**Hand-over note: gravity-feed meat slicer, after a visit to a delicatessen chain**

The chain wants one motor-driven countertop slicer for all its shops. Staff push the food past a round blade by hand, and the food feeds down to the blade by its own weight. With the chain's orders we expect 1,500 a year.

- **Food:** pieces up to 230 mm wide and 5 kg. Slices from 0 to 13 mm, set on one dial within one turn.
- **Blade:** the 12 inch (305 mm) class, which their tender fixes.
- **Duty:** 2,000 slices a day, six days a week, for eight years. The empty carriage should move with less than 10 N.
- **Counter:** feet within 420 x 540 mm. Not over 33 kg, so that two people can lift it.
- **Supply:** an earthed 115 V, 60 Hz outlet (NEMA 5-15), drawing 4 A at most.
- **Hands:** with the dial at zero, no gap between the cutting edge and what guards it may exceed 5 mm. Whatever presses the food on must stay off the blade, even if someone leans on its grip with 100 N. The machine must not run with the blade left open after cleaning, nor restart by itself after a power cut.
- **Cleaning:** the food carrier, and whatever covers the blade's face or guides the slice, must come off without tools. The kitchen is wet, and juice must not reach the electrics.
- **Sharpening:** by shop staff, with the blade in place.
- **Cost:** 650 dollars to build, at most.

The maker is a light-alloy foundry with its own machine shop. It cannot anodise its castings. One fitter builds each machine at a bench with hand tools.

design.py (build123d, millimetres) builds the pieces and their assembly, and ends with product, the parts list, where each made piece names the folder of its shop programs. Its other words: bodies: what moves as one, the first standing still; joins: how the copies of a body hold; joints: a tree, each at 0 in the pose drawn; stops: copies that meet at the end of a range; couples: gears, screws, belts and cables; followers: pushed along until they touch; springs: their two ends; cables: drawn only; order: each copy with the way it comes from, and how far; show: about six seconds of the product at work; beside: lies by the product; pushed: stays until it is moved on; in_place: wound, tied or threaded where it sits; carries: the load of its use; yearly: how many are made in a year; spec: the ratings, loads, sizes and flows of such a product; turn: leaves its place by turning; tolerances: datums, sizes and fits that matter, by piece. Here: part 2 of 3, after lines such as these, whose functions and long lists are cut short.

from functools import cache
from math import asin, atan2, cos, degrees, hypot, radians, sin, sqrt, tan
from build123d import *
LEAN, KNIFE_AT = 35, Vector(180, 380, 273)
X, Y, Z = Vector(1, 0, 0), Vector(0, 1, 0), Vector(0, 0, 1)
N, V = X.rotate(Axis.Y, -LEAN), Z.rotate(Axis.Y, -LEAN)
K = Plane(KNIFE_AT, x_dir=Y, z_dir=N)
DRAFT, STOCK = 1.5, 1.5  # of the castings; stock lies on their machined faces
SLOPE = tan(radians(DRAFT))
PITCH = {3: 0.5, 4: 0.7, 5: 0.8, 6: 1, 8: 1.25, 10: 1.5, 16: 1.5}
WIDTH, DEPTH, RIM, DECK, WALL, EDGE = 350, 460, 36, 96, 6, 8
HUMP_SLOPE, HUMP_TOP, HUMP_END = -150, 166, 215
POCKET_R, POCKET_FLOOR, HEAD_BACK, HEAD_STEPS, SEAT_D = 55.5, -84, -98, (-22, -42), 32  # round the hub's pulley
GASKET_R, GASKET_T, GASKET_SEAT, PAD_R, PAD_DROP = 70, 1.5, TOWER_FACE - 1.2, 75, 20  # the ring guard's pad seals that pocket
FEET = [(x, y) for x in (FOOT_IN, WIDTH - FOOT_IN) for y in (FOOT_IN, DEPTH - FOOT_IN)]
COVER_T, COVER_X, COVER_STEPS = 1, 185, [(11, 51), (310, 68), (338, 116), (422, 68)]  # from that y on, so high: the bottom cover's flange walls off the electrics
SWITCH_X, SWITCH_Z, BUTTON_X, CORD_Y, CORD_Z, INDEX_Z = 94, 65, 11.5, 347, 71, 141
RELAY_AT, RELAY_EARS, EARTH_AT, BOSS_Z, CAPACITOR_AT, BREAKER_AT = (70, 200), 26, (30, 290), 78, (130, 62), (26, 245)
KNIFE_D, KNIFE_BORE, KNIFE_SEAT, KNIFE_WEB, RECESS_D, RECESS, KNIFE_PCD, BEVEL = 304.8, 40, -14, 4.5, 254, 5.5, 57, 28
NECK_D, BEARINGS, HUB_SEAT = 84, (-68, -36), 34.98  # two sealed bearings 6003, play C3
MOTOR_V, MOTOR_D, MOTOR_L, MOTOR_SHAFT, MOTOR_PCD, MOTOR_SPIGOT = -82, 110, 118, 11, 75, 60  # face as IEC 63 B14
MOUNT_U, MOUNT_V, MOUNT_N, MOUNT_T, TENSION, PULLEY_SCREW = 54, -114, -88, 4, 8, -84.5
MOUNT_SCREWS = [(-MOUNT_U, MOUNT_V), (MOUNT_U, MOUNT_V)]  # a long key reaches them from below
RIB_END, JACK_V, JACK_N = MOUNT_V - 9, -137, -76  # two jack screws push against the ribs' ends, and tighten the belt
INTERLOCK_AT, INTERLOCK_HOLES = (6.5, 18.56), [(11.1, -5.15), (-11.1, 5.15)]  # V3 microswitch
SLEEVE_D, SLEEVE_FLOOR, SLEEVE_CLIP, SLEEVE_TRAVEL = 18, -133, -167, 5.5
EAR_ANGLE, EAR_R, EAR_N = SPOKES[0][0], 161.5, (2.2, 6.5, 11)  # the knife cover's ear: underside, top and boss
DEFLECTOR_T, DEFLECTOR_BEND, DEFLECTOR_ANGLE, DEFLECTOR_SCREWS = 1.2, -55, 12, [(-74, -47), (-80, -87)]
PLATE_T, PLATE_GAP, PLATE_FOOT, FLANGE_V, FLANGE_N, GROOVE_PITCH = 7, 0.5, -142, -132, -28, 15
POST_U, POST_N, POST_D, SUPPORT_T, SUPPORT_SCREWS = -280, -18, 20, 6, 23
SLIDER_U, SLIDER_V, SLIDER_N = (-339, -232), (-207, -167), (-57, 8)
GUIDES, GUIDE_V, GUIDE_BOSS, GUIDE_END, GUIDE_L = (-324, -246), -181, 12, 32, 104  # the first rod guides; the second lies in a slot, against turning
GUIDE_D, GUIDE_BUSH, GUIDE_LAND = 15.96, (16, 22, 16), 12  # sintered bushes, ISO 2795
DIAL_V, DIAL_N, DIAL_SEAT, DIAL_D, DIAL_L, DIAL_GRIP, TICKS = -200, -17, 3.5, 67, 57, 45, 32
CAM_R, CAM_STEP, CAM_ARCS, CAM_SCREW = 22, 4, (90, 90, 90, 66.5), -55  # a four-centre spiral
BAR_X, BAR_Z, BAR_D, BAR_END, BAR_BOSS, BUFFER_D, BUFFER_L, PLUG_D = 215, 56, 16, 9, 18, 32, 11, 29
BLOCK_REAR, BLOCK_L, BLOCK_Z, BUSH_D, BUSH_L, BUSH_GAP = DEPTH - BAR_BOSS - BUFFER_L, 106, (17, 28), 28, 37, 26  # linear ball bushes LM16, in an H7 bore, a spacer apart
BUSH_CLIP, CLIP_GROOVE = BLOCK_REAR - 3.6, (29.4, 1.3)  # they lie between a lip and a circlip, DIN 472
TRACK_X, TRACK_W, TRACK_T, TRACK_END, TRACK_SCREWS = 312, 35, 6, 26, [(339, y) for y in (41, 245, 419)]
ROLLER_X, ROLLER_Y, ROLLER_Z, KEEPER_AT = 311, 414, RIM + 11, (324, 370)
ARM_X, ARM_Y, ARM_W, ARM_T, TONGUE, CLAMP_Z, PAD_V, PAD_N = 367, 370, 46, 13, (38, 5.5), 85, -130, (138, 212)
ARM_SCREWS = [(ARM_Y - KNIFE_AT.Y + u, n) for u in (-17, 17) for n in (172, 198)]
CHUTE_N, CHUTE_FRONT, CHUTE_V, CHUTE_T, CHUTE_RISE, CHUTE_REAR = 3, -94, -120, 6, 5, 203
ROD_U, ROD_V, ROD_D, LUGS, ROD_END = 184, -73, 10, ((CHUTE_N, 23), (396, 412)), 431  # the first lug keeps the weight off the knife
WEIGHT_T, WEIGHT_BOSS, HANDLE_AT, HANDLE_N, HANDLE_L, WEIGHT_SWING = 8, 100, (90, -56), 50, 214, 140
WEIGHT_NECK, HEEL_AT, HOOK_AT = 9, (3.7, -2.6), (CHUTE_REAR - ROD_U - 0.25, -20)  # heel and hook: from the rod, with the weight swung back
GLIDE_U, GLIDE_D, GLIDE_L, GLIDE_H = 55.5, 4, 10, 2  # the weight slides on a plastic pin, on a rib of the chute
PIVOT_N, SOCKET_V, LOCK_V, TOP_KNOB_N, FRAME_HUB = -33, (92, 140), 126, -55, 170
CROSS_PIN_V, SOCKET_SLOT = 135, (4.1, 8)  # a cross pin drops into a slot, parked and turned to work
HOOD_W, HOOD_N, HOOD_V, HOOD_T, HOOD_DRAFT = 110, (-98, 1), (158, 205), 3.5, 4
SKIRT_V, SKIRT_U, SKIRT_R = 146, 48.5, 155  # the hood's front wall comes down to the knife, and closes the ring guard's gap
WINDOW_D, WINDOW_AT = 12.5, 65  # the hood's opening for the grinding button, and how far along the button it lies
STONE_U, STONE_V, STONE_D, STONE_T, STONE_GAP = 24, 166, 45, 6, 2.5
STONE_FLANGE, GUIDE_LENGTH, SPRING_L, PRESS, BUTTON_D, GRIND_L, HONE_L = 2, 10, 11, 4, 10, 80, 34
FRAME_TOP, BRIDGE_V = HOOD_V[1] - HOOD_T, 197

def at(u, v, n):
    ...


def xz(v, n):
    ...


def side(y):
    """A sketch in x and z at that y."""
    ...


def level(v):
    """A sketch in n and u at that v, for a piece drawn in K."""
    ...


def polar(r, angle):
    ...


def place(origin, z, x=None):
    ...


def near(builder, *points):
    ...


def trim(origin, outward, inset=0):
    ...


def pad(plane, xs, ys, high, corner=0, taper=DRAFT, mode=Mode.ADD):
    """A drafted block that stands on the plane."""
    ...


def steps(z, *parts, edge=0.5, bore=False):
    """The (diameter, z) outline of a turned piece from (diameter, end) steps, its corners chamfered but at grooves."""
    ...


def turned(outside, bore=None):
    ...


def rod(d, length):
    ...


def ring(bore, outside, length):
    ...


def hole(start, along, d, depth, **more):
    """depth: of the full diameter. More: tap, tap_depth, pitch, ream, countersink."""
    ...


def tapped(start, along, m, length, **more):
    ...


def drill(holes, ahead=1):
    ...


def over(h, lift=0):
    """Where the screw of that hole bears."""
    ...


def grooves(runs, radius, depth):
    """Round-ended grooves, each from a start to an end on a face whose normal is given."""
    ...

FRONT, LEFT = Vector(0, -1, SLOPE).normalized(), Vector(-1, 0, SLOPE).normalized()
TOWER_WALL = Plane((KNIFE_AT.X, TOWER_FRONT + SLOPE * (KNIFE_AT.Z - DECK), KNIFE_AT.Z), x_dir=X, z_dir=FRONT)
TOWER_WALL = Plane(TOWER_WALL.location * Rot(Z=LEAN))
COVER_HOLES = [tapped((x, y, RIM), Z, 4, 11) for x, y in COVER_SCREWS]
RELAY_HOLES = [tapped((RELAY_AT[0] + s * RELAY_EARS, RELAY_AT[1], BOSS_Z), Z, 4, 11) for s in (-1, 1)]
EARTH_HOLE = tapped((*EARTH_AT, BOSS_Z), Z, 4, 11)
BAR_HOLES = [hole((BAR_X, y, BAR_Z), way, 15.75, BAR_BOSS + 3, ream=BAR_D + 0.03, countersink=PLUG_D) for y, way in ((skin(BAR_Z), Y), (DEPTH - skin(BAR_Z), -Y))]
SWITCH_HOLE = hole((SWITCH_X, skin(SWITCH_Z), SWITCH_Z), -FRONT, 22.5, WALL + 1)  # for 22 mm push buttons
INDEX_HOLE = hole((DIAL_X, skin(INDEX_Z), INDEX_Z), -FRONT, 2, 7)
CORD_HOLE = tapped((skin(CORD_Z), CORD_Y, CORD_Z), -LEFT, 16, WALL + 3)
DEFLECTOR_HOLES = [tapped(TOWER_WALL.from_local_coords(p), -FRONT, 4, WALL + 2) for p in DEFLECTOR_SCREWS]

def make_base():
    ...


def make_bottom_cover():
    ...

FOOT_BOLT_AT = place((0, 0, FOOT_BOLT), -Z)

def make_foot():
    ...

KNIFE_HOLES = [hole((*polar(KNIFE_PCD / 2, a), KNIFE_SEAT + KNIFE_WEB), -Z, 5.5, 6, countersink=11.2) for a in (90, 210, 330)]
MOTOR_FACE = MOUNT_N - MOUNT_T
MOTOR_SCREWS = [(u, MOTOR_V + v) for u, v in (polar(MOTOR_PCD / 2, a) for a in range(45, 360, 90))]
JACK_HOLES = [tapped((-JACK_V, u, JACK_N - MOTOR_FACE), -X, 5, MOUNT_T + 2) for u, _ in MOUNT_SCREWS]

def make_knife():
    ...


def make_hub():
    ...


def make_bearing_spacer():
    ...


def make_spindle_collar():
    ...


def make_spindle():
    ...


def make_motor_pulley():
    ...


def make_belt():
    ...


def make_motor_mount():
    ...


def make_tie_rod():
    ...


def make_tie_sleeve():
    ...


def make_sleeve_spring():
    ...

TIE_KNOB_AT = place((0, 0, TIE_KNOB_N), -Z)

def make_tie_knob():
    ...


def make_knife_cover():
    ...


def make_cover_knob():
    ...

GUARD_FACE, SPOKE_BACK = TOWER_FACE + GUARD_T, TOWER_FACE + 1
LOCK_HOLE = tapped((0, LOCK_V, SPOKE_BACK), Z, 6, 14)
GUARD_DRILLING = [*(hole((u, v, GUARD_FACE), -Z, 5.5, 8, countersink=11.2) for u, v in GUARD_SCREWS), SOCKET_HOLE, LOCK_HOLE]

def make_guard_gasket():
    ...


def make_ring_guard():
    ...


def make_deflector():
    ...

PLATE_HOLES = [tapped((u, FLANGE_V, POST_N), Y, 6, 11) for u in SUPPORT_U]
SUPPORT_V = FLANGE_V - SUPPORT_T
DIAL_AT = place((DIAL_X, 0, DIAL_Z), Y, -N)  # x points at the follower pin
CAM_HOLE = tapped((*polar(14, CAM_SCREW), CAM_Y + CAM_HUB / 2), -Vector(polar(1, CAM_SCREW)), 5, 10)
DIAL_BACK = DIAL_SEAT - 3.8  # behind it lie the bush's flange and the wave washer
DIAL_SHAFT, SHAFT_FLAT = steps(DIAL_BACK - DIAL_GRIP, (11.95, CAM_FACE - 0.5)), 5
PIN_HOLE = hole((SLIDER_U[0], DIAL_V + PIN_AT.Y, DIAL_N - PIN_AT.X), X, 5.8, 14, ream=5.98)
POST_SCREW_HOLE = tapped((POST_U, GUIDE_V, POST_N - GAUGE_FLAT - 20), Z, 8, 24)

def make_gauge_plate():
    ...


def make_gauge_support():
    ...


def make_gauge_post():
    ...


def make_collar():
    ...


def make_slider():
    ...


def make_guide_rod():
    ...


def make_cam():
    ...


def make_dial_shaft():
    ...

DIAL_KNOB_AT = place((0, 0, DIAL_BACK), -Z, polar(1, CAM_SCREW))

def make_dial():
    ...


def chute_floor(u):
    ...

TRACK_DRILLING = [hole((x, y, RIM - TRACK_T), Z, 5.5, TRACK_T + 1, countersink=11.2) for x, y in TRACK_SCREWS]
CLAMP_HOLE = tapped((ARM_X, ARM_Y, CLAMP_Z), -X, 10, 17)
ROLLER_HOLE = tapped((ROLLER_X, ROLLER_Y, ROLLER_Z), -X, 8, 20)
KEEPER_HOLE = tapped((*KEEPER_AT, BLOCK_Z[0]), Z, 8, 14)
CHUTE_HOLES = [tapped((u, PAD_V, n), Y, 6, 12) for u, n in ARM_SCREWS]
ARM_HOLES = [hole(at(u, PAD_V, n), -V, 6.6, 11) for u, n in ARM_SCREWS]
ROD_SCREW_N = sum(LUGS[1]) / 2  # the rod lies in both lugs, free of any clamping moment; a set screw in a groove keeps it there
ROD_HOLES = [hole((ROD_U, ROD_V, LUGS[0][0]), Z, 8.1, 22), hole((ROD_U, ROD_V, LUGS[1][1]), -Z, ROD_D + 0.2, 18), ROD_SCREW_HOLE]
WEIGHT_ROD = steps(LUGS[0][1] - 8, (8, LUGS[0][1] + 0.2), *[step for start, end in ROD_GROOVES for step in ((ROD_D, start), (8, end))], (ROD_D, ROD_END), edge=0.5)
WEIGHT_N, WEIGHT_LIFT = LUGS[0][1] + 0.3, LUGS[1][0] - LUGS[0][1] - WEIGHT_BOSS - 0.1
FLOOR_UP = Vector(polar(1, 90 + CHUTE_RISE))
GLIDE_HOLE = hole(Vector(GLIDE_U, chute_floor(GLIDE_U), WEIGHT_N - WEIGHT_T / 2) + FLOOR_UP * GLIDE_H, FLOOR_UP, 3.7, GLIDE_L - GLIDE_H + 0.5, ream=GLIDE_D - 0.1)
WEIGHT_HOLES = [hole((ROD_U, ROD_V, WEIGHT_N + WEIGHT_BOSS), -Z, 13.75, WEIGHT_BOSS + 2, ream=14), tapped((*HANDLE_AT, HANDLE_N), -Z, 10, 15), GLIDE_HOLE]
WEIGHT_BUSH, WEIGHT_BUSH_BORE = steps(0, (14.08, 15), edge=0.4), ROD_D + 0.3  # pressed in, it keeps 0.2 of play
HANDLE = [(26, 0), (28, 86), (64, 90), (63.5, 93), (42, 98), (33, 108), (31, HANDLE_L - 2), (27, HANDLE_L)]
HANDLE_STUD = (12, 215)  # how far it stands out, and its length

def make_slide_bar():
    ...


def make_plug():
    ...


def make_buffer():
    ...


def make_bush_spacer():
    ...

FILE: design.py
def make_track():
    with BuildPart() as track:
        pad(Plane.XY.offset(RIM - TRACK_T), (TRACK_X, TRACK_X + TRACK_W), (TRACK_END, DEPTH - TRACK_END), TRACK_T, taper=0)
        drill(TRACK_DRILLING)
    return track.part


def block_core():
    return place((BAR_X, BLOCK_REAR, BAR_Z), Y) * turned([(BUSH_D - 6.5, -BLOCK_L - 3), (BUSH_D - 1, 40)])

def block_pocket():
    with BuildPart() as pocket:
        pad(Plane.XY.offset(BLOCK_Z[0]), (BAR_X - 14, BAR_X + 14), (BLOCK_REAR - BLOCK_L + 6, BLOCK_REAR - 6), 21, 4, 3)
    return pocket.part


def carriage_block_casting():
    floor, grow = Plane.XY.offset(BLOCK_Z[0]), SLOPE * (BAR_Z - BLOCK_Z[0])
    front, wide = BLOCK_REAR - BLOCK_L, ARM_W / 2 + 3
    with BuildPart() as block:
        pad(floor, (BAR_X - 20, BAR_X + 20), (front - grow, BLOCK_REAR + grow), BAR_Z + 19 - BLOCK_Z[0])
        fillet(block.faces().sort_by(Axis.Z)[-1].edges().filter_by(Axis.Y), 17)
        pad(floor, (BAR_X, ROLLER_X + 4), (front + 4, BLOCK_REAR + 1), BLOCK_Z[1] - BLOCK_Z[0], 5, 3)
        pad(floor, (ROLLER_X - 20, ARM_X - 2), (ARM_Y - 15, ARM_Y + wide - 1), BLOCK_Z[1] - BLOCK_Z[0], 5, 3)
        pad(floor, (ROLLER_X - 16, ROLLER_X + 2), (ROLLER_Y - 9, ROLLER_Y + 9), ROLLER_Z + 10 - BLOCK_Z[0], 3)
        pad(floor, (WIDTH + 2, ARM_X + 5), (ARM_Y - wide, ARM_Y + wide), 101, 3, 1)
        add([block_core(), block_pocket()], mode=Mode.SUBTRACT)
    return block.part


def make_carriage_block():
    with BuildPart() as block:
        add(carriage_block_casting())
        pad(Plane.YZ.offset(ARM_X), (ARM_Y - TONGUE[0] / 2, ARM_Y + TONGUE[0] / 2), (0, 130), 10, taper=0, mode=Mode.SUBTRACT)  # the arm's channel
        pad(Plane.YZ.offset(ROLLER_X), (ROLLER_Y - 13, ROLLER_Y + 15), (BLOCK_Z[1], 70), 10, taper=0, mode=Mode.SUBTRACT)  # the roller's seat
        on_bar = place((BAR_X, BUSH_CLIP, BAR_Z), Y)
        add([on_bar * Pos(Z=-2 * BUSH_L - BUSH_GAP) * rod(BUSH_D, BLOCK_L + 10), on_bar * rod(*CLIP_GROOVE)], mode=Mode.SUBTRACT)
        drill([CLAMP_HOLE, ROLLER_HOLE, KEEPER_HOLE])
    return block.part


ARM_FOOT, ARM_FLANGE, REBATE_W, REBATE_END = CLAMP_Z - 40, 10, 14, 122
REBATE_Y = (TONGUE[0] + REBATE_W) / 2 - 0.06


def knee(x, v):
    return x, KNIFE_AT.Z + (v + (x - KNIFE_AT.X) * sin(radians(LEAN))) / cos(radians(LEAN))


def arm_casting():
    top, under = PAD_V + STOCK, PAD_V - ARM_FLANGE
    with BuildPart() as arm:
        with BuildSketch(side(ARM_Y + 60)) as section:
            Polygon((ARM_X - STOCK, ARM_FOOT - 5), (ARM_X + ARM_T, ARM_FOOT - 5), knee(ARM_X + ARM_T, under), xz(under, PAD_N[1]), xz(top, PAD_N[1] - 9), knee(ARM_X - STOCK, top), align=None)
            fillet(section.vertices().sort_by_distance(knee(ARM_X + ARM_T, under))[0], 20)
        extrude(amount=120)
        with BuildSketch(Plane.YZ.offset(ARM_X - STOCK)) as front:
            half = [(5.75, CLAMP_Z + 5), (5.75, ARM_FOOT), (ARM_W / 2, ARM_FOOT), (ARM_W / 2, 150), (30, 225), (30, 320)]
            Polygon(*[(ARM_Y + y, z) for y, z in half], *[(ARM_Y - y, z) for y, z in half[::-1]], align=None)
            fillet(front.vertices().filter_by_position(Axis.Y, 0, 100), 4.5)
            fillet(front.vertices().filter_by_position(Axis.Y, 140, 230), 60)
        extrude(amount=80, taper=DRAFT, mode=Mode.INTERSECT)
    return arm.part


def make_arm():
    with BuildPart() as arm:
        add(arm_casting())
        trim((ARM_X, 0, 0), -X)
        trim(at(0, PAD_V, 0), V)
        with BuildSketch(Plane.YZ.offset(ARM_X)):  # two rebates leave a tongue that fits the block's channel
            with Locations(*[(ARM_Y + s * REBATE_Y, 0) for s in (-1, 1)]):
                SlotCenterToCenter(2 * REBATE_END, REBATE_W, rotation=90)
        extrude(amount=TONGUE[1], mode=Mode.SUBTRACT)
        drill(ARM_HOLES)
    return arm.part


CHUTE_UNDER = [(u, chute_floor(u) - CHUTE_T) for u in (CHUTE_FRONT, CHUTE_REAR)]


def chute_casting():
    base, wall_top = level(CHUTE_V), -42
    corners = [(u, chute_floor(u)) for u in (CHUTE_REAR - 6, CHUTE_FRONT + 7)]
    with BuildPart() as chute:
        with BuildSketch() as section:
            Polygon(*CHUTE_UNDER, (CHUTE_REAR - 0.5, ROD_V - 5), (CHUTE_REAR - 5.5, ROD_V - 5), *corners, (CHUTE_FRONT + 5.6, wall_top), (CHUTE_FRONT + 1.4, wall_top), align=None)
            fillet([section.vertices().sort_by_distance(p)[0] for p in corners], 3)
        extrude(amount=LUGS[1][1] + 5)
        with BuildSketch(Plane.ZY.offset(-CHUTE_FRONT - 20)) as step:  # the front wall is lower away from the knife
            Polygon((133, wall_top), (171, -62), (320, -62), (320, 0), (100, 0), (100, wall_top), align=None)
            fillet(step.vertices().filter_by_position(Axis.X, 130, 180), 20)
        extrude(amount=40, mode=Mode.SUBTRACT)
        with BuildSketch(base) as plan:
            Polygon((CHUTE_N, -106), (296, -106), (338, 166), (LUGS[1][1] + 1, 176), (LUGS[1][1] + 1, 220), (CHUTE_N, 220), align=None)
            fillet(plan.vertices().sort_by_distance((338, 166))[0], 18)
        extrude(amount=90, taper=1, mode=Mode.INTERSECT)
        grooves([((u, chute_floor(u), -10), (u, chute_floor(u), 350), FLOOR_UP) for u in range(-72, 142, GROOVE_PITCH)], 9, 1.5)
        with BuildPart() as lugs:
            for ns in LUGS:
                pad(level(ROD_V - 30), (ns[0] - 0.1, ns[1] + 0.6), (ROD_U - 11, CHUTE_REAR - 2), 40, taper=1)
            fillet(lugs.edges().group_by(Axis.Y)[-1].filter_by(Axis.Z), 9)
            trim(CHUTE_UNDER[0], -FLOOR_UP)
        pad(base, (CHUTE_N + 0.2, CHUTE_N + 8), (CHUTE_FRONT - 68, CHUTE_FRONT + 4), 100, taper=1)  # the thumb guard reaches past the edge
        for u in sorted({u for u, _ in ARM_SCREWS}):  # pads for the arm and the gate
            pad(level(PAD_V), (PAD_N[0], PAD_N[1] + 22), (u - 7, u + 7), chute_floor(u) - PAD_V - 3.5, 4, -3)
    return chute.part


def make_chute():
    with BuildPart() as chute:
        add(chute_casting())
        drill([*CHUTE_HOLES, *ROD_HOLES])
    return chute.part


def make_weight_rod():
    return turned(WEIGHT_ROD)


def end_weight_casting():
    """Toothed plate on an arm."""
    back, face = Plane.XY.offset(WEIGHT_N), WEIGHT_N - WEIGHT_T
    with BuildPart() as weight:
        with BuildSketch(back) as plate:
            Polygon(*[(u, chute_floor(u) + GLIDE_H) for u in (-80, 144)], (144, -52), (88, -12), (-50, -12), (-80, -45), align=None)
            fillet(plate.vertices(), 10)
        extrude(amount=-WEIGHT_T, taper=3)
        with BuildSketch(Plane(Z * face, x_dir=X, z_dir=-Z)):
            with Locations((30, 64)):
                with GridLocations(32, 24, 6, 3):
                    Rectangle(8, 8)
        extrude(amount=4.5, taper=36)
        with BuildSketch(back) as arm:
            with Locations((ROD_U, ROD_V)):
                Circle(WEIGHT_NECK)
            with Locations(HANDLE_AT):
                Circle(11.5)
            make_hull()
            swung, (u, v) = Location((ROD_U, ROD_V), WEIGHT_SWING), HOOK_AT
            with Locations(swung):  # swung back, hook and heel straddle the chute's rear wall, so that the stop doesn't pry the rod
                Polygon((u + 3, 10), (u, v), (u + 9, v), (u + 27, 24), align=None)
                with Locations(HEEL_AT):
                    Circle(WEIGHT_NECK)
            fillet([arm.vertices().sort_by_distance((swung * Pos(p)).position)[0] for p in ((u + 2, 2), (u, v), (u + 9, v))], 2)
        extrude(amount=11, taper=3)
        with Locations((ROD_U, ROD_V, WEIGHT_N)):
            Cone(12.5, 10.5, WEIGHT_BOSS, align=(Align.CENTER, Align.CENTER, Align.MIN))
        with Locations((*HANDLE_AT, WEIGHT_N)):
            Cone(14, 13, HANDLE_N - WEIGHT_N, align=(Align.CENTER, Align.CENTER, Align.MIN))
    return weight.part


def make_end_weight():
    with BuildPart() as weight:
        add(end_weight_casting())
        drill(WEIGHT_HOLES)
    return weight.part


def make_weight_bush():
    return turned(WEIGHT_BUSH, [(WEIGHT_BUSH_BORE, 0), (WEIGHT_BUSH_BORE, WEIGHT_BUSH[-1][1])])


def make_glide():
    return rod(GLIDE_D, GLIDE_L)


HANDLE_STUD_AT = place((0, 0, -HANDLE_STUD[0]), -Z)


def make_handle():
    with BuildPart() as handle:
        add(turned(HANDLE))
        add(HANDLE_STUD_AT * stud(10, HANDLE_STUD[1]), mode=Mode.SUBTRACT)
    return handle.part


# ---------------------------------------------------------------- sharpener
STONE_R = hypot(STONE_U, STONE_V)
GRIND_WAY = Vector(-STONE_U, STONE_V) / STONE_R * sin(radians(BEVEL)) + Z * cos(radians(BEVEL))
GRIND_N = (STONE_R - KNIFE_D / 2) * tan(radians(BEVEL)) - STONE_GAP / cos(radians(BEVEL))  # of the stone's face, turned to work
GRIND_AT = Vector(-STONE_U, STONE_V, 2 * PIVOT_N - GRIND_N) + GRIND_WAY * STONE_T  # the middle of each stone's back
HONE_AT = Vector(STONE_U, STONE_V, 2 * PIVOT_N - STONE_GAP - STONE_T)
SHARPENER_POST = [(10.4, SOCKET_V[1] - 40), (11.95, SOCKET_V[1] - 39.2), (11.95, SOCKET_V[1] - 2), (16, SOCKET_V[1]), (16, FRAME_HUB), (10.04, FRAME_HUB), (10.04, FRAME_HUB + 19), (9, FRAME_HUB + 20)]
POST_FLAT = 5
TOP_KNOB_HOLE = tapped((0, FRAME_TOP, TOP_KNOB_N), -Y, 8, 15)
CROSS_PIN_HOLE = hole((0, 6, CROSS_PIN_V), -Y, 3.8, 14, ream=3.98)
SPRING_SEAT, STONE_CLIP = STONE_FLANGE + GUIDE_LENGTH, (-STONE_T - 0.6, -STONE_T + 0.1)  # along a plunger; the groove is for a clip DIN 6799

FRAME_HOLES = [hole((0, FRAME_HUB, PIVOT_N), Y, 9.8, 22, ream=10), TOP_KNOB_HOLE,
               *(hole(back + way * STONE_FLANGE, way, 9.8, 24, ream=10) for back, way in ((GRIND_AT, GRIND_WAY), (HONE_AT, -Z))),
               hole(GRIND_AT + GRIND_WAY * 30, -GRIND_WAY, BUTTON_D + 1, 30 - SPRING_SEAT - 0.3)]
HOOD_HOLES = [hole((0, HOOD_V[1], TOP_KNOB_N), -Y, 8.5, 5)]


def plunger(length):
    """It only slides; the stone idles on the journal at its end."""
    return steps(-STONE_T - 2, (3.97, STONE_CLIP[0]), (3.2, STONE_CLIP[1]), (3.97, STONE_FLANGE + 0.2), (5.97, SPRING_SEAT + PRESS),
                 (8.2, SPRING_SEAT + SPRING_L), (BUTTON_D, length), edge=0.2)


def make_grinding_plunger():
    return turned(plunger(GRIND_L))


def make_honing_plunger():
    return turned(plunger(HONE_L))

def make_plunger_spring():
    return ring(BUTTON_D - 1.6, BUTTON_D, SPRING_L)


def make_sharpener_post():
    with BuildPart() as post:
        add(turned(SHARPENER_POST))
        with Locations(*[(s * (POST_FLAT + 2), 0, LOCK_V + 5) for s in (-1, 1)]):
            Box(4, 20, 50, align=(Align.CENTER, Align.CENTER, Align.MAX), mode=Mode.SUBTRACT)  # for the lock screw
        drill([CROSS_PIN_HOLE])
    return post.part


def sharpener_frame_casting():
    top, rear = Plane(Y * BRIDGE_V, x_dir=X, z_dir=-Y), HONE_AT.Z - SPRING_SEAT
    with BuildPart() as frame:
        pad(top, (-STONE_U - 10, -STONE_U + 9), (-79, -50), BRIDGE_V - STONE_V + 4, 2)
        trim(GRIND_AT + GRIND_WAY * STONE_FLANGE, -GRIND_WAY)
        pad(top, (STONE_U - 9, STONE_U + 9), (rear - 0.5, rear + GUIDE_LENGTH + 0.3), BRIDGE_V - STONE_V + 8.5, 2, 1)
        pad(top, (-STONE_U - 8, STONE_U + 8), (rear + 1, -52), 6, 3, 3)
        pad(top, (-8, 8), (TOP_KNOB_N - 8, PIVOT_N), 17, 6)
        with Locations(place((0, BRIDGE_V, PIVOT_N), -Y)):
            Cone(10, 9, BRIDGE_V - FRAME_HUB, align=(Align.CENTER, Align.CENTER, Align.MIN))
        pad(level(BRIDGE_V), (TOP_KNOB_N - 9, PIVOT_N + 6), (-7.5, 7.5), FRAME_TOP - BRIDGE_V, 6, 3)  # the hood's seat
    return frame.part


def make_sharpener_frame():
    with BuildPart() as frame:
        add(sharpener_frame_casting())
        drill(FRAME_HOLES)
    return frame.part


def hood_form(w):
    inset = w - (HOOD_V[0] - SKIRT_V) * tan(radians(HOOD_DRAFT))
    with BuildPart() as form:
        pad(level(SKIRT_V), (HOOD_N[0] + inset, HOOD_N[1] - inset), (-HOOD_W / 2 + inset, HOOD_W / 2 - inset), HOOD_V[1] - SKIRT_V - w, taper=HOOD_DRAFT)
        fillet(near(form, (0, HOOD_V[1], HOOD_N[1])), 21 - w)
        fillet(near(form, (0, HOOD_V[1], HOOD_N[0])), 12 - w)
        fillet(near(form, *[(s * HOOD_W / 2, HOOD_V[1], TOP_KNOB_N) for s in (-1, 1)]), 11 - w)
    return form.part


def hood_underside():
    with BuildPart() as block:
        pad(level(SKIRT_V), (-150, -20), (-100, 100), HOOD_V[0] - SKIRT_V, taper=3)
    return block.part


def hood_window():
    """The grinding button's opening is cast along the die's pull, with a blunt lip and a round sill."""
    r = WINDOW_D / 2
    with BuildPart() as window:
        with BuildSketch(Plane.XY):
            with BuildLine():
                Polyline((r, 0), (r + 15 * SLOPE, 15), (0, 15), (0, -r))
                RadiusArc((0, -r), (r, 0), -r)
            make_face()
        revolve(axis=Axis.Y)
    return Pos(GRIND_AT + GRIND_WAY * WINDOW_AT) * window.part


def hood_room():
    with BuildPart() as room:
        add([hood_form(HOOD_T), hood_underside()])
        add(place(GRIND_AT, GRIND_WAY) * rod(BUTTON_D + 1.5, WINDOW_AT))  # the button passes under the window's lip
        pad(level(SKIRT_V), (-31, -6), (-70, 70), 33, taper=3)  # the notches over the ring guard
        with BuildSketch(Plane.XY.offset(-10)):
            Circle(SKIRT_R)
            with Locations(*[(s * (SKIRT_U + 10), SKIRT_V) for s in (-1, 1)]):
                Trapezoid(20, 15, 87, align=(Align.CENTER, Align.MIN))
        extrude(amount=15)
        with BuildSketch(Plane.XY.offset(HOOD_N[0] - 5)) as notch:  # for the honing button
            with Locations((STONE_U, HOOD_V[0])):
                Trapezoid(14, STONE_V + 6.5 - HOOD_V[0], 87, align=(Align.CENTER, Align.MIN))
            fillet(notch.vertices().group_by(Axis.Y)[-1], 5.5)
        extrude(amount=15)
    return room.part


def make_hood():
    with BuildPart() as hood:
        add(hood_form(0))
        add([hood_room(), hood_window()], mode=Mode.SUBTRACT)
        drill(HOOD_HOLES)
    return hood.part


# ---------------------------------------------------------------- bought parts
ACROSS = {5: 8, 6: 10, 8: 13, 10: 16}


def hexagon(across, start, end, mode=Mode.ADD):
    add(Solid.extrude(Face(Wire.make_polygon([(*polar(across / sqrt(3), a), start) for a in range(0, 360, 60)])), Z * (end - start)), mode=mode)


def stud(d, length):
    return turned([(0.8 * d, -length), (d, 0.1 * d - length), (d, 0)])


def screw(d, length, head, socket):
    with BuildPart() as piece:
        add([stud(d, length), turned(head)])
        hexagon(socket, head[-1][1] - 0.5 * d, head[-1][1], Mode.SUBTRACT)
    return piece.part


def cap_screw(d, length):
    wide = {3: 5.5, 5: 8.5, 6: 10, 8: 13}[d]
    return screw(d, length, [(wide, 0), (wide, 0.9 * d), (0.9 * wide, d)], {3: 2.5, 5: 4, 6: 5, 8: 6}[d])


def hex_bolt(d, length):
    with BuildPart() as bolt:
        add(stud(d, length))
        hexagon(ACROSS[d], 0, 0.66 * d)
    return bolt.part


def nut(d, high):
    with BuildPart() as piece:
        hexagon(ACROSS[d], 0, high)
        Cylinder(d / 2, 3 * high, mode=Mode.SUBTRACT)
    return piece.part


def nylon_insert_nut():
    """ISO 7040 M6."""
    with BuildPart() as piece:
        add([nut(6, 5.2), turned([(9.4, 5.2), (9.4, 6.3), (8, 7)], [(6, 5.2), (6, 7)])])
    return piece.part


def bearing(bore, outside, wide):
    split_d = bore + 0.32 * (outside - bore)
    sealed = [(outside - 4, 0), (outside - 4, 0.3), (split_d + 0.1, 0.3)]
    return ring(bore, split_d, wide), turned([(outside, 0), (outside, wide)], sealed + [(d, wide - z) for d, z in sealed[::-1]])


def circlip(bore, outside, thick):
    with BuildPart() as clip:
        add(ring(bore, outside, thick))
        Box(outside, 0.2 * bore, 10, align=(Align.MIN, Align.CENTER, Align.CENTER), mode=Mode.SUBTRACT)
    return clip.part


def e_clip(groove, outside, thick):
    """DIN 6799, open toward +x."""
    with BuildPart() as clip:
        add(ring(groove, outside, thick))
        Box(outside, 0.85 * groove, 10, align=(Align.MIN, Align.CENTER, Align.CENTER), mode=Mode.SUBTRACT)
    return clip.part


def wave_washer():
    waves = [Edge.make_spline([(*polar(r, a), 0.25 + 0.25 * cos(radians(3 * a))) for a in range(0, 360, 10)], periodic=True) for r in (6.1, 10.5)]
    return Solid.extrude(Face.make_surface_from_curves(*waves), Z * 0.3)


def star_knob(d, high, neck, m, length):
    """A star knob and its stud."""
    with BuildPart() as knob:
        with BuildSketch(Plane.XY.offset(high / 2)) as star:
            Circle(d / 2)
            with PolarLocations(0.6 * d, 7):
                Circle(0.16 * d, mode=Mode.SUBTRACT)
            fillet(star.vertices(), 0.05 * d)
        extrude(amount=high / 2)
        add(turned([(neck, 0), (neck, high / 2), (d + 1, high / 2), (d + 1, high - 0.12 * d), (0.8 * d, high - 0.6), (0.3 * d, high)]), mode=Mode.INTERSECT)
        add(turned([(neck, 0), (neck, high / 2)]))
        Cylinder(m / 2, high, mode=Mode.SUBTRACT)
    return knob.part, turned([(0.8 * m, -length), (m, 0.1 * m - length), (m, high / 2)])


def thumb_screw():
    with BuildPart() as piece:
        add([stud(4, 8), turned(steps(0, (12, 5)))])
        with PolarLocations(6.15, 24):
            Cylinder(0.45, 12, mode=Mode.SUBTRACT)
    return piece.part


def boxes(*blocks, mode=Mode.ADD):
    """Blocks given as (middle, size)."""
    for middle, size in blocks:
        with Locations(middle):
            Box(*size, mode=mode)


MOTOR_LEADS = [(-18, -MOTOR_D / 2 - 2, -68 - 8 * k) for k in range(4)]  # out of its closed terminal box: live, neutral, and two for the capacitor
RELAY_TABS = {name: (x, 22, z) for x, pair in ((-12, ("A1", "A2")), (0, ("13", "14")), (12, ("23", "24"))) for name, z in zip(pair, (9, 23))}
SWITCH_TABS = {name: (x, y, -44) for x, pair in ((-9, ("stop in", "stop out")), (9, ("start in", "start out"))) for name, y in zip(pair, (8, -8))}
INTERLOCK_TABS = [(9, 11.5, 5.15), (-17.4, 1.5, 5.15)]  # common, and normally open
BREAKER_TABS = [(11, y, 24) for y in (8, -8)]
CAPACITOR_TABS = [(x, 0, 100) for x in (-8, 8)]


def motor():
    """Housing and shaft; face as IEC 63 B14: a 60 spigot, four M5 on 75."""
    with BuildPart() as case:
        add(turned(steps(-MOTOR_L, (MOTOR_D - 6, 25 - MOTOR_L), (MOTOR_D, -25), (MOTOR_D - 6, 0), (MOTOR_SPIGOT, 2.5), edge=1)))
        boxes(((0, -MOTOR_D / 2 + 4, -80), (36, 22, 36)))
        Cylinder(MOTOR_SHAFT / 2 + 0.05, 80, mode=Mode.SUBTRACT)
        with PolarLocations(MOTOR_PCD / 2, 4, 45):
            Cylinder(2.5, 22, mode=Mode.SUBTRACT)
        with Locations((0, 0, -MOTOR_L)):
            with PolarLocations(36, 8):
                Cylinder(8, 8, mode=Mode.SUBTRACT)  # the fan's inlets
    with BuildPart() as shaft:
        add(turned(steps(-39, (MOTOR_SHAFT - 0.03, 30))))
        boxes(((MOTOR_SHAFT / 2, 0, 19), (2, 12, 30)), mode=Mode.SUBTRACT)
    return case.part, shaft.part


def twin_switch():
    """Bezel with its M22 barrel, a button, the clear boot, and the contact block with its collar."""
    with BuildPart() as bezel:
        with BuildSketch():
            SlotOverall(56, 30)
        extrude(amount=9)
        add(Pos(Z=-20) * ring(10, 22, 20))
        with Locations((-BUTTON_X, 0, 9), (BUTTON_X, 0, 9)):
            Cylinder(10.6, 12, mode=Mode.SUBTRACT)
    with BuildPart() as boot:
        with BuildSketch():
            SlotOverall(58.4, 32.4)
        extrude(amount=13.5)
        fillet(boot.faces().sort_by(Axis.Z)[-1].edges(), 3)
        with BuildSketch():
            SlotOverall(56, 30)
        extrude(amount=12.3, mode=Mode.SUBTRACT)
    with BuildPart() as contacts:
        boxes(((0, 0, -WALL - 17), (34, 30, 34)), *[(p, (6.3, 0.8, 10)) for p in SWITCH_TABS.values()])
        Cylinder(11, 44, mode=Mode.SUBTRACT)
    return bezel.part, turned(steps(5.5, (21, 12))), boot.part, contacts.part


def relay():
    with BuildPart() as piece:
        boxes(((0, 0, 16), (38, 36, 32)), ((0, 0, 1), (2 * RELAY_EARS + 12, 16, 2)), *[(p, (6.3, 10, 0.8)) for p in RELAY_TABS.values()])
        with GridLocations(2 * RELAY_EARS, 0, 2, 1):
            Cylinder(2.25, 6, mode=Mode.SUBTRACT)
    return piece.part


def interlock():
    """The tie sleeve holds its lever at four fifths of the swing."""
    with BuildPart() as piece:
        boxes(((0, 0, 5.15), (27.8, 15.9, 10.3)), ((11.5, -8.15, 5.15), (3, 2, 10.3)), (INTERLOCK_TABS[0], (0.5, 9, 4.8)), (INTERLOCK_TABS[1], (9, 0.5, 4.8)))
        with Locations(Pos(11.5, -8.2, 5.15) * Rot(Z=1.45) * Pos(-13, -0.65)):
            Box(26, 0.5, 4.4)
        with Locations(*INTERLOCK_HOLES):
            Cylinder(1.55, 30, mode=Mode.SUBTRACT)
    return piece.part


def breaker():
    with BuildPart() as piece:
        boxes(((0, 0, 16), (14, 29, 32)), *[(p, (10, 6.3, 0.8)) for p in BREAKER_TABS])
        add(turned(steps(-14, (6, -9), (10, 0))[:-2] + [(10, 0)]))
    return piece.part


def capacitor():
    with BuildPart() as piece:
        add([turned(steps(0, (40, 94), edge=1)), stud(8, 10)])
        boxes(*[(p, (6.3, 0.8, 13)) for p in CAPACITOR_TABS])
    return piece.part


def ring_terminal():
    with BuildPart() as piece:
        add(ring(4.3, 8, 0.75))
        boxes(((5.5, 0, 0.375), (5, 3, 0.75)))
        add(place((7, 0, 1.65), X) * ring(1.8, 4.3, 10))
    return piece.part


def mains_plug():
    """Body and contacts of a NEMA 5-15P plug."""
    with BuildPart() as body:
        with BuildSketch():
            RectangleRounded(26, 27, 8)
        extrude(amount=26, taper=8)
        add(turned([(13, 26), (10, 46)]))
    with BuildPart() as contacts:
        boxes(*[((x, 5.2, -8.75), (1.52, 6.35, 17.5)) for x in (-6.35, 6.35)])
        add(Pos(0, -6.7) * stud(4.75, 20.6))
    return body.part, contacts.part


# ---------------------------------------------------------------- where the pieces stand
ON_K = K.location
MOTOR_AT = ON_K * Pos(0, MOTOR_V, MOTOR_FACE)
MOUNT_AT = ON_K * Pos(Z=MOTOR_FACE) * Rot(Z=-90)
POST_AT = ON_K * place((POST_U, 0, POST_N), Y, X)
SUPPORT_AT = POST_AT * Pos(Z=SUPPORT_V)
BAR_AT = place((BAR_X, 0, BAR_Z), Y)
ROD_AT, HANDLE_ON = ON_K * Pos(ROD_U, ROD_V), ON_K * Pos(*HANDLE_AT, HANDLE_N)
GRINDER_AT, HONER_AT = ON_K * place(GRIND_AT, GRIND_WAY, GRIND_WAY.cross(X)), ON_K * place(HONE_AT, -Z, Y)
PLUNGERS, SHARPENER_AT = (GRINDER_AT, HONER_AT), ON_K * place((0, 0, PIVOT_N), Y, Z)
LOCK_STUD, LOCK_NUT_GAP = 60, 0.5  # the self-locking nut is a stop collar: it is set that far off the web, with the tip on the post
LOCK_AT = ON_K * place((0, LOCK_V, PIVOT_N - POST_FLAT - LOCK_STUD), -Z)
TOP_KNOB_AT, CLAMP_AT = ON_K * over(TOP_KNOB_HOLE, HOOD_T), over(CLAMP_HOLE, ARM_T + 2)
SWITCH_AT = place(SWITCH_HOLE["at"], FRONT, X)
RELAY_ON, EARTH_ON = place((*RELAY_AT, BOSS_Z), -Z, -X), place((*EARTH_AT, BOSS_Z), -Z, Y)
INTERLOCK_ON = ON_K * Pos(*INTERLOCK_AT, HEAD_BACK - 10.3)
FLANGE_X = COVER_X - 1 - radians(90) * 0.69 * COVER_T + COVER_T  # the inner face of the bottom cover's flange
CAPACITOR_ON = place((FLANGE_X, CAPACITOR_AT[0], CAPACITOR_AT[1] - 0.08), -X, Y)
BREAKER_ON = Pos(*BREAKER_AT, RIM)
PAN_SCREWS = [over(h, t) for holes, t in ((COVER_HOLES, COVER_T), (RELAY_HOLES, 2), ([EARTH_HOLE], 0.75)) for h in holes]
PLUG_ON = place((110, 540, 13.5), -X, Y)

if __name__ == "__main__":
    sunk_screw = screw(5, 16, [(5, -3.1), (11.2, 0)], 3)
    pan_screw, spring_washer = screw(4, 10, [(8, 0), (8, 1.4), (4.9, 3.1)], 2), ring(4.3, 9, 0.5)
    set_screw, long_set_screw = screw(5, 8, [(5, -1), (5, 0)], 2.5), screw(8, 20, [(8, -1), (8, 0)], 4)
    m3_screw, m5_screw, jack_screw, m6_screw, m6_long = cap_screw(3, 16), cap_screw(5, 12), cap_screw(5, 20), cap_screw(6, 16), cap_screw(6, 20)
    hub_inner, hub_outer = bearing(17, 35, 10)
    roller_inner, roller_outer = bearing(8, 22, 7)
    motor_case, motor_shaft = motor()
    bezel, button, boot, contacts = twin_switch()
    plug_body, plug_pins = mains_plug()
    top_knob, top_stud = star_knob(40, 30, 17, 8, 16)
    lock_knob, lock_stud = star_knob(25, 16, 12, 6, LOCK_STUD)
    clamp_knob, clamp_stud = star_knob(50, 32, 20, 10, 28)
    foot, foot_bolt, plate_bolt, plug, buffer, spring = make_foot(), hex_bolt(8, 35), hex_bolt(6, 16), make_plug(), make_buffer(), make_plunger_spring()
    guide_rod, slider_bush, weight_bush, ball_bush = make_guide_rod(), ring(*GUIDE_BUSH), make_weight_bush(), ring(16.02, BUSH_D, BUSH_L)
    stone, stone_clip, plunger_bush = ring(8.1, STONE_D, STONE_T), e_clip(3.2, 7, 0.6), ring(6, 10, GUIDE_LENGTH)
    stone_bush = turned([(8, -STONE_T), (8, 0), (12, 0), (12, STONE_FLANGE)], [(4, -STONE_T), (4, STONE_FLANGE)])
    m6_washer, m10_washer, deflector_screw = ring(6.4, 12, 1.6), ring(10.5, 20, 2), thumb_screw()
    assembly = Compound(children=[
        Location() * make_base(),  # Base-1
        *[Pos(x, y) * foot for x, y in FEET],  # Foot
        *[Pos(x, y) * FOOT_BOLT_AT * foot_bolt for x, y in FEET],  # Foot bolt
        Pos(Z=RIM - COVER_T) * make_bottom_cover(),  # Bottom cover-1
        *[p * spring_washer for p in PAN_SCREWS],  # Spring washer
        *[p * Pos(Z=0.5) * pan_screw for p in PAN_SCREWS],  # Pan screw
        ON_K * make_spindle(),  # Spindle-1
        ON_K * make_spindle_collar(),  # Spindle collar-1
        ON_K * make_hub(),  # Hub-1
        *[ON_K * Pos(Z=n) * hub_inner for n in BEARINGS],  # Hub bearing inner ring
        *[ON_K * Pos(Z=n) * hub_outer for n in BEARINGS],  # Hub bearing outer ring
        ON_K * make_bearing_spacer(),  # Bearing spacer-1
        ON_K * Pos(Z=BEARINGS[1] + 10) * circlip(30.2, 37, 1.5),  # Hub circlip-1
        ON_K * Pos(Z=GUARD_FACE) * turned([(97, -0.8), (92, 2.2), (96, 3), (96, 8), (92, 9)], [(95, -0.8), (NECK_D - 2, 3), (NECK_D - 2, 9)]),  # Hub seal-1
        ON_K * make_knife(),  # Knife-1
        ON_K * make_ring_guard(),  # Ring guard-1
        ON_K * Pos(Z=GASKET_SEAT) * make_guard_gasket(),  # Guard gasket-1
        *[ON_K * over(h) * sunk_screw for h in (*KNIFE_HOLES, *GUARD_DRILLING[:4])],  # Countersunk screw
        *[over(h) * sunk_screw for h in TRACK_DRILLING],  # Countersunk screw
        ON_K * make_knife_cover(),  # Knife cover-1
        ON_K * Pos(*polar(EAR_R, EAR_ANGLE)) * make_cover_knob(),  # Cover knob-1
        ON_K * make_tie_sleeve(),  # Tie sleeve-1
        ON_K * Pos(Z=SLEEVE_FLOOR) * make_sleeve_spring(),  # Sleeve spring-1
        ON_K * place((0, 0, SLEEVE_CLIP), Z, -X) * e_clip(12, 23, 1.3),  # Sleeve clip-1
        ON_K * make_tie_rod(),  # Tie rod-1
        ON_K * TIE_KNOB_AT * make_tie_knob(),  # Tie knob-1
        MOTOR_AT * motor_case,  # Motor-1
        MOTOR_AT * motor_shaft,  # Motor shaft-1
        MOUNT_AT * make_motor_mount(),  # Motor mount-1
        *[MOUNT_AT * over(h, JACK_V - RIB_END + 20) * jack_screw for h in JACK_HOLES],  # Jack screw

        *[ON_K * Pos(u, v, MOUNT_N) * m5_screw for u, v in MOTOR_SCREWS],  # Motor screw, thread lock
        *[ON_K * place((u, v, MOTOR_FACE), -Z) * m6_washer for u, v in MOUNT_SCREWS],  # Mount washer
        *[ON_K * place((u, v, MOTOR_FACE - 1.6), -Z) * m6_screw for u, v in MOUNT_SCREWS],  # Mount screw

        ON_K * Pos(0, MOTOR_V) * make_motor_pulley(),  # Motor pulley-1
        ON_K * place((MOTOR_SHAFT / 2 + 7, MOTOR_V, PULLEY_SCREW), X) * set_screw,  # Set screw, thread lock-1
        ON_K * make_belt(),  # Belt-1
        TOWER_WALL.location * make_deflector(),  # Deflector-1
        *[over(h, DEFLECTOR_T) * deflector_screw for h in DEFLECTOR_HOLES],  # Deflector screw
        ON_K * make_gauge_plate(),  # Gauge plate-1
        SUPPORT_AT * make_gauge_support(),  # Gauge support-1
        *[ON_K * over(h, SUPPORT_T) * m6_washer for h in PLATE_HOLES],  # Plate washer
        *[ON_K * over(h, SUPPORT_T + 1.6) * plate_bolt for h in PLATE_HOLES],  # Plate bolt
        POST_AT * make_gauge_post(),  # Gauge post-1
        POST_AT * Pos(Z=HUMP_SLOPE + 0.2) * make_collar(),  # Collar-1
        ON_K * make_slider(),  # Slider-1
        ON_K * over(POST_SCREW_HOLE) * long_set_screw,  # Long set screw-1
        *[ON_K * Pos(GUIDES[0], GUIDE_V, n) * slider_bush for n in (SLIDER_N[0], SLIDER_N[1] - GUIDE_BUSH[2])],  # Slider bush
        *[ON_K * Pos(u, GUIDE_V, GUIDE_END - GUIDE_L) * guide_rod for u in GUIDES],  # Guide rod
        ON_K * over(PIN_HOLE, -13.5) * turned(steps(0, (6, 20), edge=0.6)),  # Follower pin-1
        DIAL_AT * make_cam(),  # Cam-1
        DIAL_AT * over(CAM_HOLE, SHAFT_FLAT + 8 - 14) * set_screw,  # Set screw, thread lock-2
        DIAL_AT * Rot(Z=CAM_SCREW) * make_dial_shaft(),  # Dial shaft-1
        DIAL_AT * DIAL_KNOB_AT * make_dial(),  # Dial-1
        DIAL_AT * Pos(Z=DIAL_SEAT) * turned([(24, -3), (24, 0), (18.04, 0), (18.04, 17)], [(12, -3), (12, 17)]),  # Dial bush-1
        DIAL_AT * Pos(Z=DIAL_BACK) * wave_washer(),  # Wave washer-1
        over(INDEX_HOLE) * turned([(2, -6), (2, 0), (3.7, 0), (3.2, 0.8), (1.5, 1.3)]),  # Index pin-1
        BAR_AT * make_slide_bar(),  # Slide bar-1
        *[over(h) * Rot(Z=-10) * plug for h in BAR_HOLES],  # Plug
        *[BAR_AT * Pos(Z=y) * buffer for y in (BAR_BOSS + 0.4, BLOCK_REAR)],  # Buffer
        Location() * make_track(),  # Track-1
        Location() * make_carriage_block(),  # Carriage block-1
        *[BAR_AT * Pos(Z=BUSH_CLIP - z) * ball_bush for z in (2 * BUSH_L + BUSH_GAP, BUSH_L)],  # Ball bush
        BAR_AT * Pos(Z=BUSH_CLIP - BUSH_L - BUSH_GAP) * make_bush_spacer(),  # Bush spacer-1
        BAR_AT * Pos(Z=BUSH_CLIP) * circlip(23.6, CLIP_GROOVE[0], 1.2),  # Bush circlip-1
        over(ROLLER_HOLE) * ring(8.4, 16, 1.6),  # Roller washer-1
        over(ROLLER_HOLE, 1.6) * roller_inner,  # Roller inner ring-1
        over(ROLLER_HOLE, 1.6) * roller_outer,  # Roller-1
        over(ROLLER_HOLE, 8.6) * cap_screw(8, 20),  # Roller screw-1
        over(KEEPER_HOLE, BLOCK_Z[0] - RIM + TRACK_T + 20.2) * long_set_screw,  # Long set screw-2
        over(KEEPER_HOLE) * nut(8, 4),  # Thin nut-1
        Location() * make_arm(),  # Arm-1
        over(CLAMP_HOLE, ARM_T) * m10_washer,  # Washer-1
        CLAMP_AT * clamp_knob,  # Carriage knob-1
        CLAMP_AT * clamp_stud,  # Carriage knob stud-1
        ON_K * make_chute(),  # Chute-1
        *[ON_K * over(h, ARM_FLANGE) * m6_long for h in CHUTE_HOLES],  # Chute screw
        ROD_AT * make_weight_rod(),  # Weight rod-1
        ON_K * place((ROD_U + 12, ROD_V, ROD_SCREW_N), X) * set_screw,  # Set screw, thread lock-3
        ON_K * make_end_weight(),  # End weight-1
        *[ROD_AT * Pos(Z=n) * weight_bush for n in (WEIGHT_N, WEIGHT_N + WEIGHT_BOSS - 15)],  # Weight bush
        ON_K * over(GLIDE_HOLE, GLIDE_H - GLIDE_L) * make_glide(),  # Glide-1
        HANDLE_ON * make_handle(),  # Handle-1
        HANDLE_ON * HANDLE_STUD_AT * stud(10, HANDLE_STUD[1]),  # Handle stud-1
        SHARPENER_AT * make_sharpener_post(),  # Sharpener post-1
        SHARPENER_AT * place((0, -12, CROSS_PIN_V), Y) * turned(steps(0, (4, 24), edge=0.4)),  # Cross pin-1
        ON_K * make_sharpener_frame(),  # Sharpener frame-1
        ON_K * make_hood(),  # Hood-1
        TOP_KNOB_AT * top_knob,  # Top knob-1
        TOP_KNOB_AT * top_stud,  # Top knob stud-1
        LOCK_AT * lock_knob,  # Lock knob-1
        LOCK_AT * lock_stud,  # Lock screw-1
        ON_K * over(LOCK_HOLE, LOCK_NUT_GAP) * nylon_insert_nut(),  # Lock screw nut-1
        GRINDER_AT * make_grinding_plunger(),  # Grinding plunger-1
        HONER_AT * make_honing_plunger(),  # Honing plunger-1
        GRINDER_AT * Pos(Z=-STONE_T) * stone,  # Grinding stone-1
        HONER_AT * Pos(Z=-STONE_T) * stone,  # Honing stone-1
        *[p * stone_bush for p in PLUNGERS],  # Stone bush
        *[p * Pos(Z=STONE_CLIP[0]) * stone_clip for p in PLUNGERS],  # Stone clip
        *[p * Pos(Z=STONE_FLANGE) * plunger_bush for p in PLUNGERS],  # Plunger bush
        *[p * Pos(Z=SPRING_SEAT) * spring for p in PLUNGERS],  # Plunger spring
        SWITCH_AT * bezel,  # Switch bezel-1
        SWITCH_AT * Pos(X=-BUTTON_X) * button,  # Stop button-1
        SWITCH_AT * Pos(X=BUTTON_X) * button,  # Start button-1
        SWITCH_AT * boot,  # Switch boot-1
        SWITCH_AT * contacts,  # Switch contacts-1
        RELAY_ON * relay(),  # Relay-1
        INTERLOCK_ON * interlock(),  # Interlock switch-1
        *[INTERLOCK_ON * place((u, v, 0), -Z) * m3_screw for u, v in INTERLOCK_HOLES],  # Interlock screw, thread lock
        CAPACITOR_ON * capacitor(),  # Capacitor-1
        CAPACITOR_ON * Pos(Z=-COVER_T - 4) * nut(8, 4),  # Thin nut-2
        BREAKER_ON * breaker(),  # Overload breaker-1
        BREAKER_ON * Pos(Z=-COVER_T - 5) * nut(10, 5),  # Breaker nut-1
        EARTH_ON * ring_terminal(),  # Earth terminal-1
        over(CORD_HOLE) * turned(steps(-9, (16, 0), (19, 8), edge=1), [(7.8, -9), (7.8, 8)]),  # Cord grip-1
        PLUG_ON * plug_body,  # Mains plug-1
        PLUG_ON * plug_pins,  # Mains plug pins-1
    ])


def copies(name, *numbers):
    return [f"{name}-{k}" for k in numbers or (1,)]


def one(*names):
    return [f"{name}-1" for name in names]


def made(material, finish, *names, **more):
    return {name: {"folder": name.lower().replace(" ", "_"), "material": material, "finish": finish, **more} for name in names}


def bought(what, *names, **more):
    return {name: {"bought": what, **more} for name in names}


def thread(male, d, start, end):
    return {"male": male, "d": d, "pitch": PITCH[d], "from": list(Vector(start)), "to": list(Vector(end))}


def threads_of(holes):
    return [thread(False, h["tap"], h["at"], Vector(h["at"]) + Vector(h["along"]) * h["tap_depth"]) for h in holes if "tap" in h]


def shank(d, length):
    return [thread(True, d, (0, 0, 0), (0, 0, -length))]


def put(names, way=Z, travel=60, **more):
    return {"put": names, "from": list(way), "travel": travel, **more}


def lead_in(names, *moves):
    return {"put": names, "path": [list(move) for move in moves]}


def group(name, first, *steps):
    return {"group": name, "steps": [{"put": first}, *steps]}


def joint(name, kind, point, axis, span=None, on="frame", **more):
    return {"name": name, "type": kind, "on": on, "moves": name, "at": list(point), "axis": list(axis), **({"range": span} if span else {}), **more}


def spot(location, point):
    return (location * Pos(point)).position


def wire(colour, *stations, d=2.4):
    return {"d": d, "finish": f"{colour} plastic", "through": [["frame", list(Vector(p)), list(way)] for p, way in stations]}


MOTOR_LEAD = [spot(MOTOR_AT, p) for p in MOTOR_LEADS]
RELAY_TAB = {name: spot(RELAY_ON, p) for name, p in RELAY_TABS.items()}
SWITCH_TAB = {name: spot(SWITCH_AT, p) for name, p in SWITCH_TABS.items()}
INTERLOCK_TAB = [spot(INTERLOCK_ON, p) for p in INTERLOCK_TABS]
CAPACITOR_TAB = [spot(CAPACITOR_ON, p) for p in CAPACITOR_TABS]
BREAKER_TAB = [spot(BREAKER_ON, p) for p in BREAKER_TABS]
CORD_END = Vector(16, CORD_Y, CORD_Z)
OVER_CAPACITOR = (CAPACITOR_AT[0], DECK - WALL - 4)  # the buttons' wires pass between capacitor and deck
GRINDER_WAY, GRINDER_UP = GRINDER_AT.z_axis.direction, GRINDER_AT.x_axis.direction
STEEL, BLACK = "stainless steel", "black plastic"
PIECES = {
    **made("aluminium A356", "polished aluminium", "Base", "Ring guard", "Knife cover", "Gauge plate", "Chute", "End weight", "Arm", "Hood"),
    **made("aluminium A356", "aluminium", "Carriage block", "Sharpener frame"),
    **made("aluminium 6061-T6", "aluminium", "Bearing spacer", "Bush spacer", "Slider"),
    **made("aluminium 6061-T6", "dark grey anodised aluminium", "Hub", "Cam"),
    **made("stainless steel 420", "polished stainless steel", "Knife"),
    **made("stainless steel 303", STEEL, "Spindle", "Spindle collar", "Tie rod", "Tie sleeve", "Cover knob", "Dial shaft", "Guide rod", "Plug", "Weight rod",
           "Sharpener post", "Grinding plunger", "Honing plunger"),
    **made("stainless steel 304", STEEL, "Bottom cover", "Deflector", "Motor mount", "Gauge support", "Gauge post", "Track"),
    **made("stainless spring steel 301", STEEL, "Plunger spring", "Sleeve spring"),
    **made("free-cutting steel 11SMnPb30", "zinc steel", "Motor pulley"),
    **made("hardened shaft steel", "chrome", "Slide bar"),  # sold ground and hard-chromed, with a skin of 60 HRC
    **made("bakelite", BLACK, "Dial", "Tie knob", "Handle"),
    **made("rubber NBR", "black rubber", "Foot", "Collar", "Buffer", "Guard gasket"),
    **made("acetal (POM)", "white plastic", "Weight bush", "Glide"),
    **{name: {"bought": size, "material": STEEL, "finish": STEEL} for name, size in {
        "Foot bolt": "ISO4017 M8x35", "Pan screw": "ISO7045 M4x10", "Countersunk screw": "ISO10642 M5x16", "Motor screw, thread lock": "ISO4762 M5x12",
        "Mount screw": "ISO4762 M6x16", "Chute screw": "ISO4762 M6x20", "Roller screw": "ISO4762 M8x20", "Interlock screw, thread lock": "ISO4762 M3x16",
        "Set screw, thread lock": "ISO4026 M5x8", "Long set screw": "ISO4026 M8x20", "Thin nut": "ISO4035 M8", "Breaker nut": "ISO4035 M10x0.75",
        "Jack screw": "ISO4762 M5x20", "Cross pin": "ISO2338 4x24", "Plate bolt": "ISO4017 M6x16", "Plate washer": "ISO7089 M6", "Lock screw nut": "ISO7040 M6",
        "Spring washer": "DIN137 M4", "Mount washer": "ISO7089 M6", "Roller washer": "ISO7089 M8", "Washer": "ISO7089 M10", "Follower pin": "ISO2338 6x20", "Handle stud": "ROD M10x215"}.items()},
    **bought("BEARING 6003", "Hub bearing inner ring", "Hub bearing outer ring"), **bought("BEARING 608", "Roller inner ring", "Roller"),
    **bought("bore circlip DIN 472 35 x 1.5, groove 37 x 1.6", "Hub circlip", material="stainless spring steel", flexible=True),
    **bought("bore circlip DIN 472 28 x 1.2, groove 29.4 x 1.3", "Bush circlip", material="stainless spring steel", flexible=True),
    **bought("DIN6799 12", "Sleeve clip", material="stainless spring steel"),
    **bought("DIN6799 3.2", "Stone clip", material="stainless spring steel", flexible=True),
    **bought("V-ring seal VA-85, NBR, fitted 9 wide", "Hub seal", material="rubber NBR", finish="black rubber"),
    **bought("poly-V belt 8 PJ 381", "Belt", material="rubber", finish="black rubber"),
    **bought("capacitor motor 115 V 60 Hz 250 W 1650 rpm, B14 face, shaft 11 x 30 with a flat, closed terminal box, fan and manual-reset thermal protector", "Motor", finish="dark grey paint", grams=5200,
             threads=[thread(False, 5, (*polar(MOTOR_PCD / 2, a), 0), (*polar(MOTOR_PCD / 2, a), -11)) for a in range(45, 360, 90)]),
    **bought("capacitor motor 115 V 60 Hz 250 W 1650 rpm, B14 face, shaft 11 x 30 with a flat, closed terminal box, fan and manual-reset thermal protector", "Motor shaft", material="steel", finish="steel"),
    **bought("knurled thumb screw M4 x 8, stainless", "Deflector screw", material=STEEL, finish=STEEL, threads=shank(4, 8)),
    **bought("sintered bronze bush 16 x 22 x 16", "Slider bush", material="sintered bronze", finish="bronze"),
    **bought("sintered bronze bush 6 x 10 x 10", "Plunger bush", material="sintered bronze", finish="bronze"),
    **bought("oil-soaked bronze flange bearing, bore 4, outside 8, length 8", "Stone bush", material="sintered bronze", finish="bronze"),
    **bought("oil-soaked bronze flange bearing, bore 12, outside 18, length 20", "Dial bush", material="sintered bronze", finish="bronze"),
    **bought("linear ball bush 16 x 28 x 37, standard, 774 N", "Ball bush", material="steel", finish="steel", grams=69),
    **bought("wave spring washer 21 x 12.2 x 0.3, free height 1.1, 100 N at 0.8", "Wave washer", material="spring steel", finish="steel", flexible=True),
    **bought("grooved pin 2 x 6, round head, stainless, ISO 8746", "Index pin", material=STEEL, finish=STEEL),
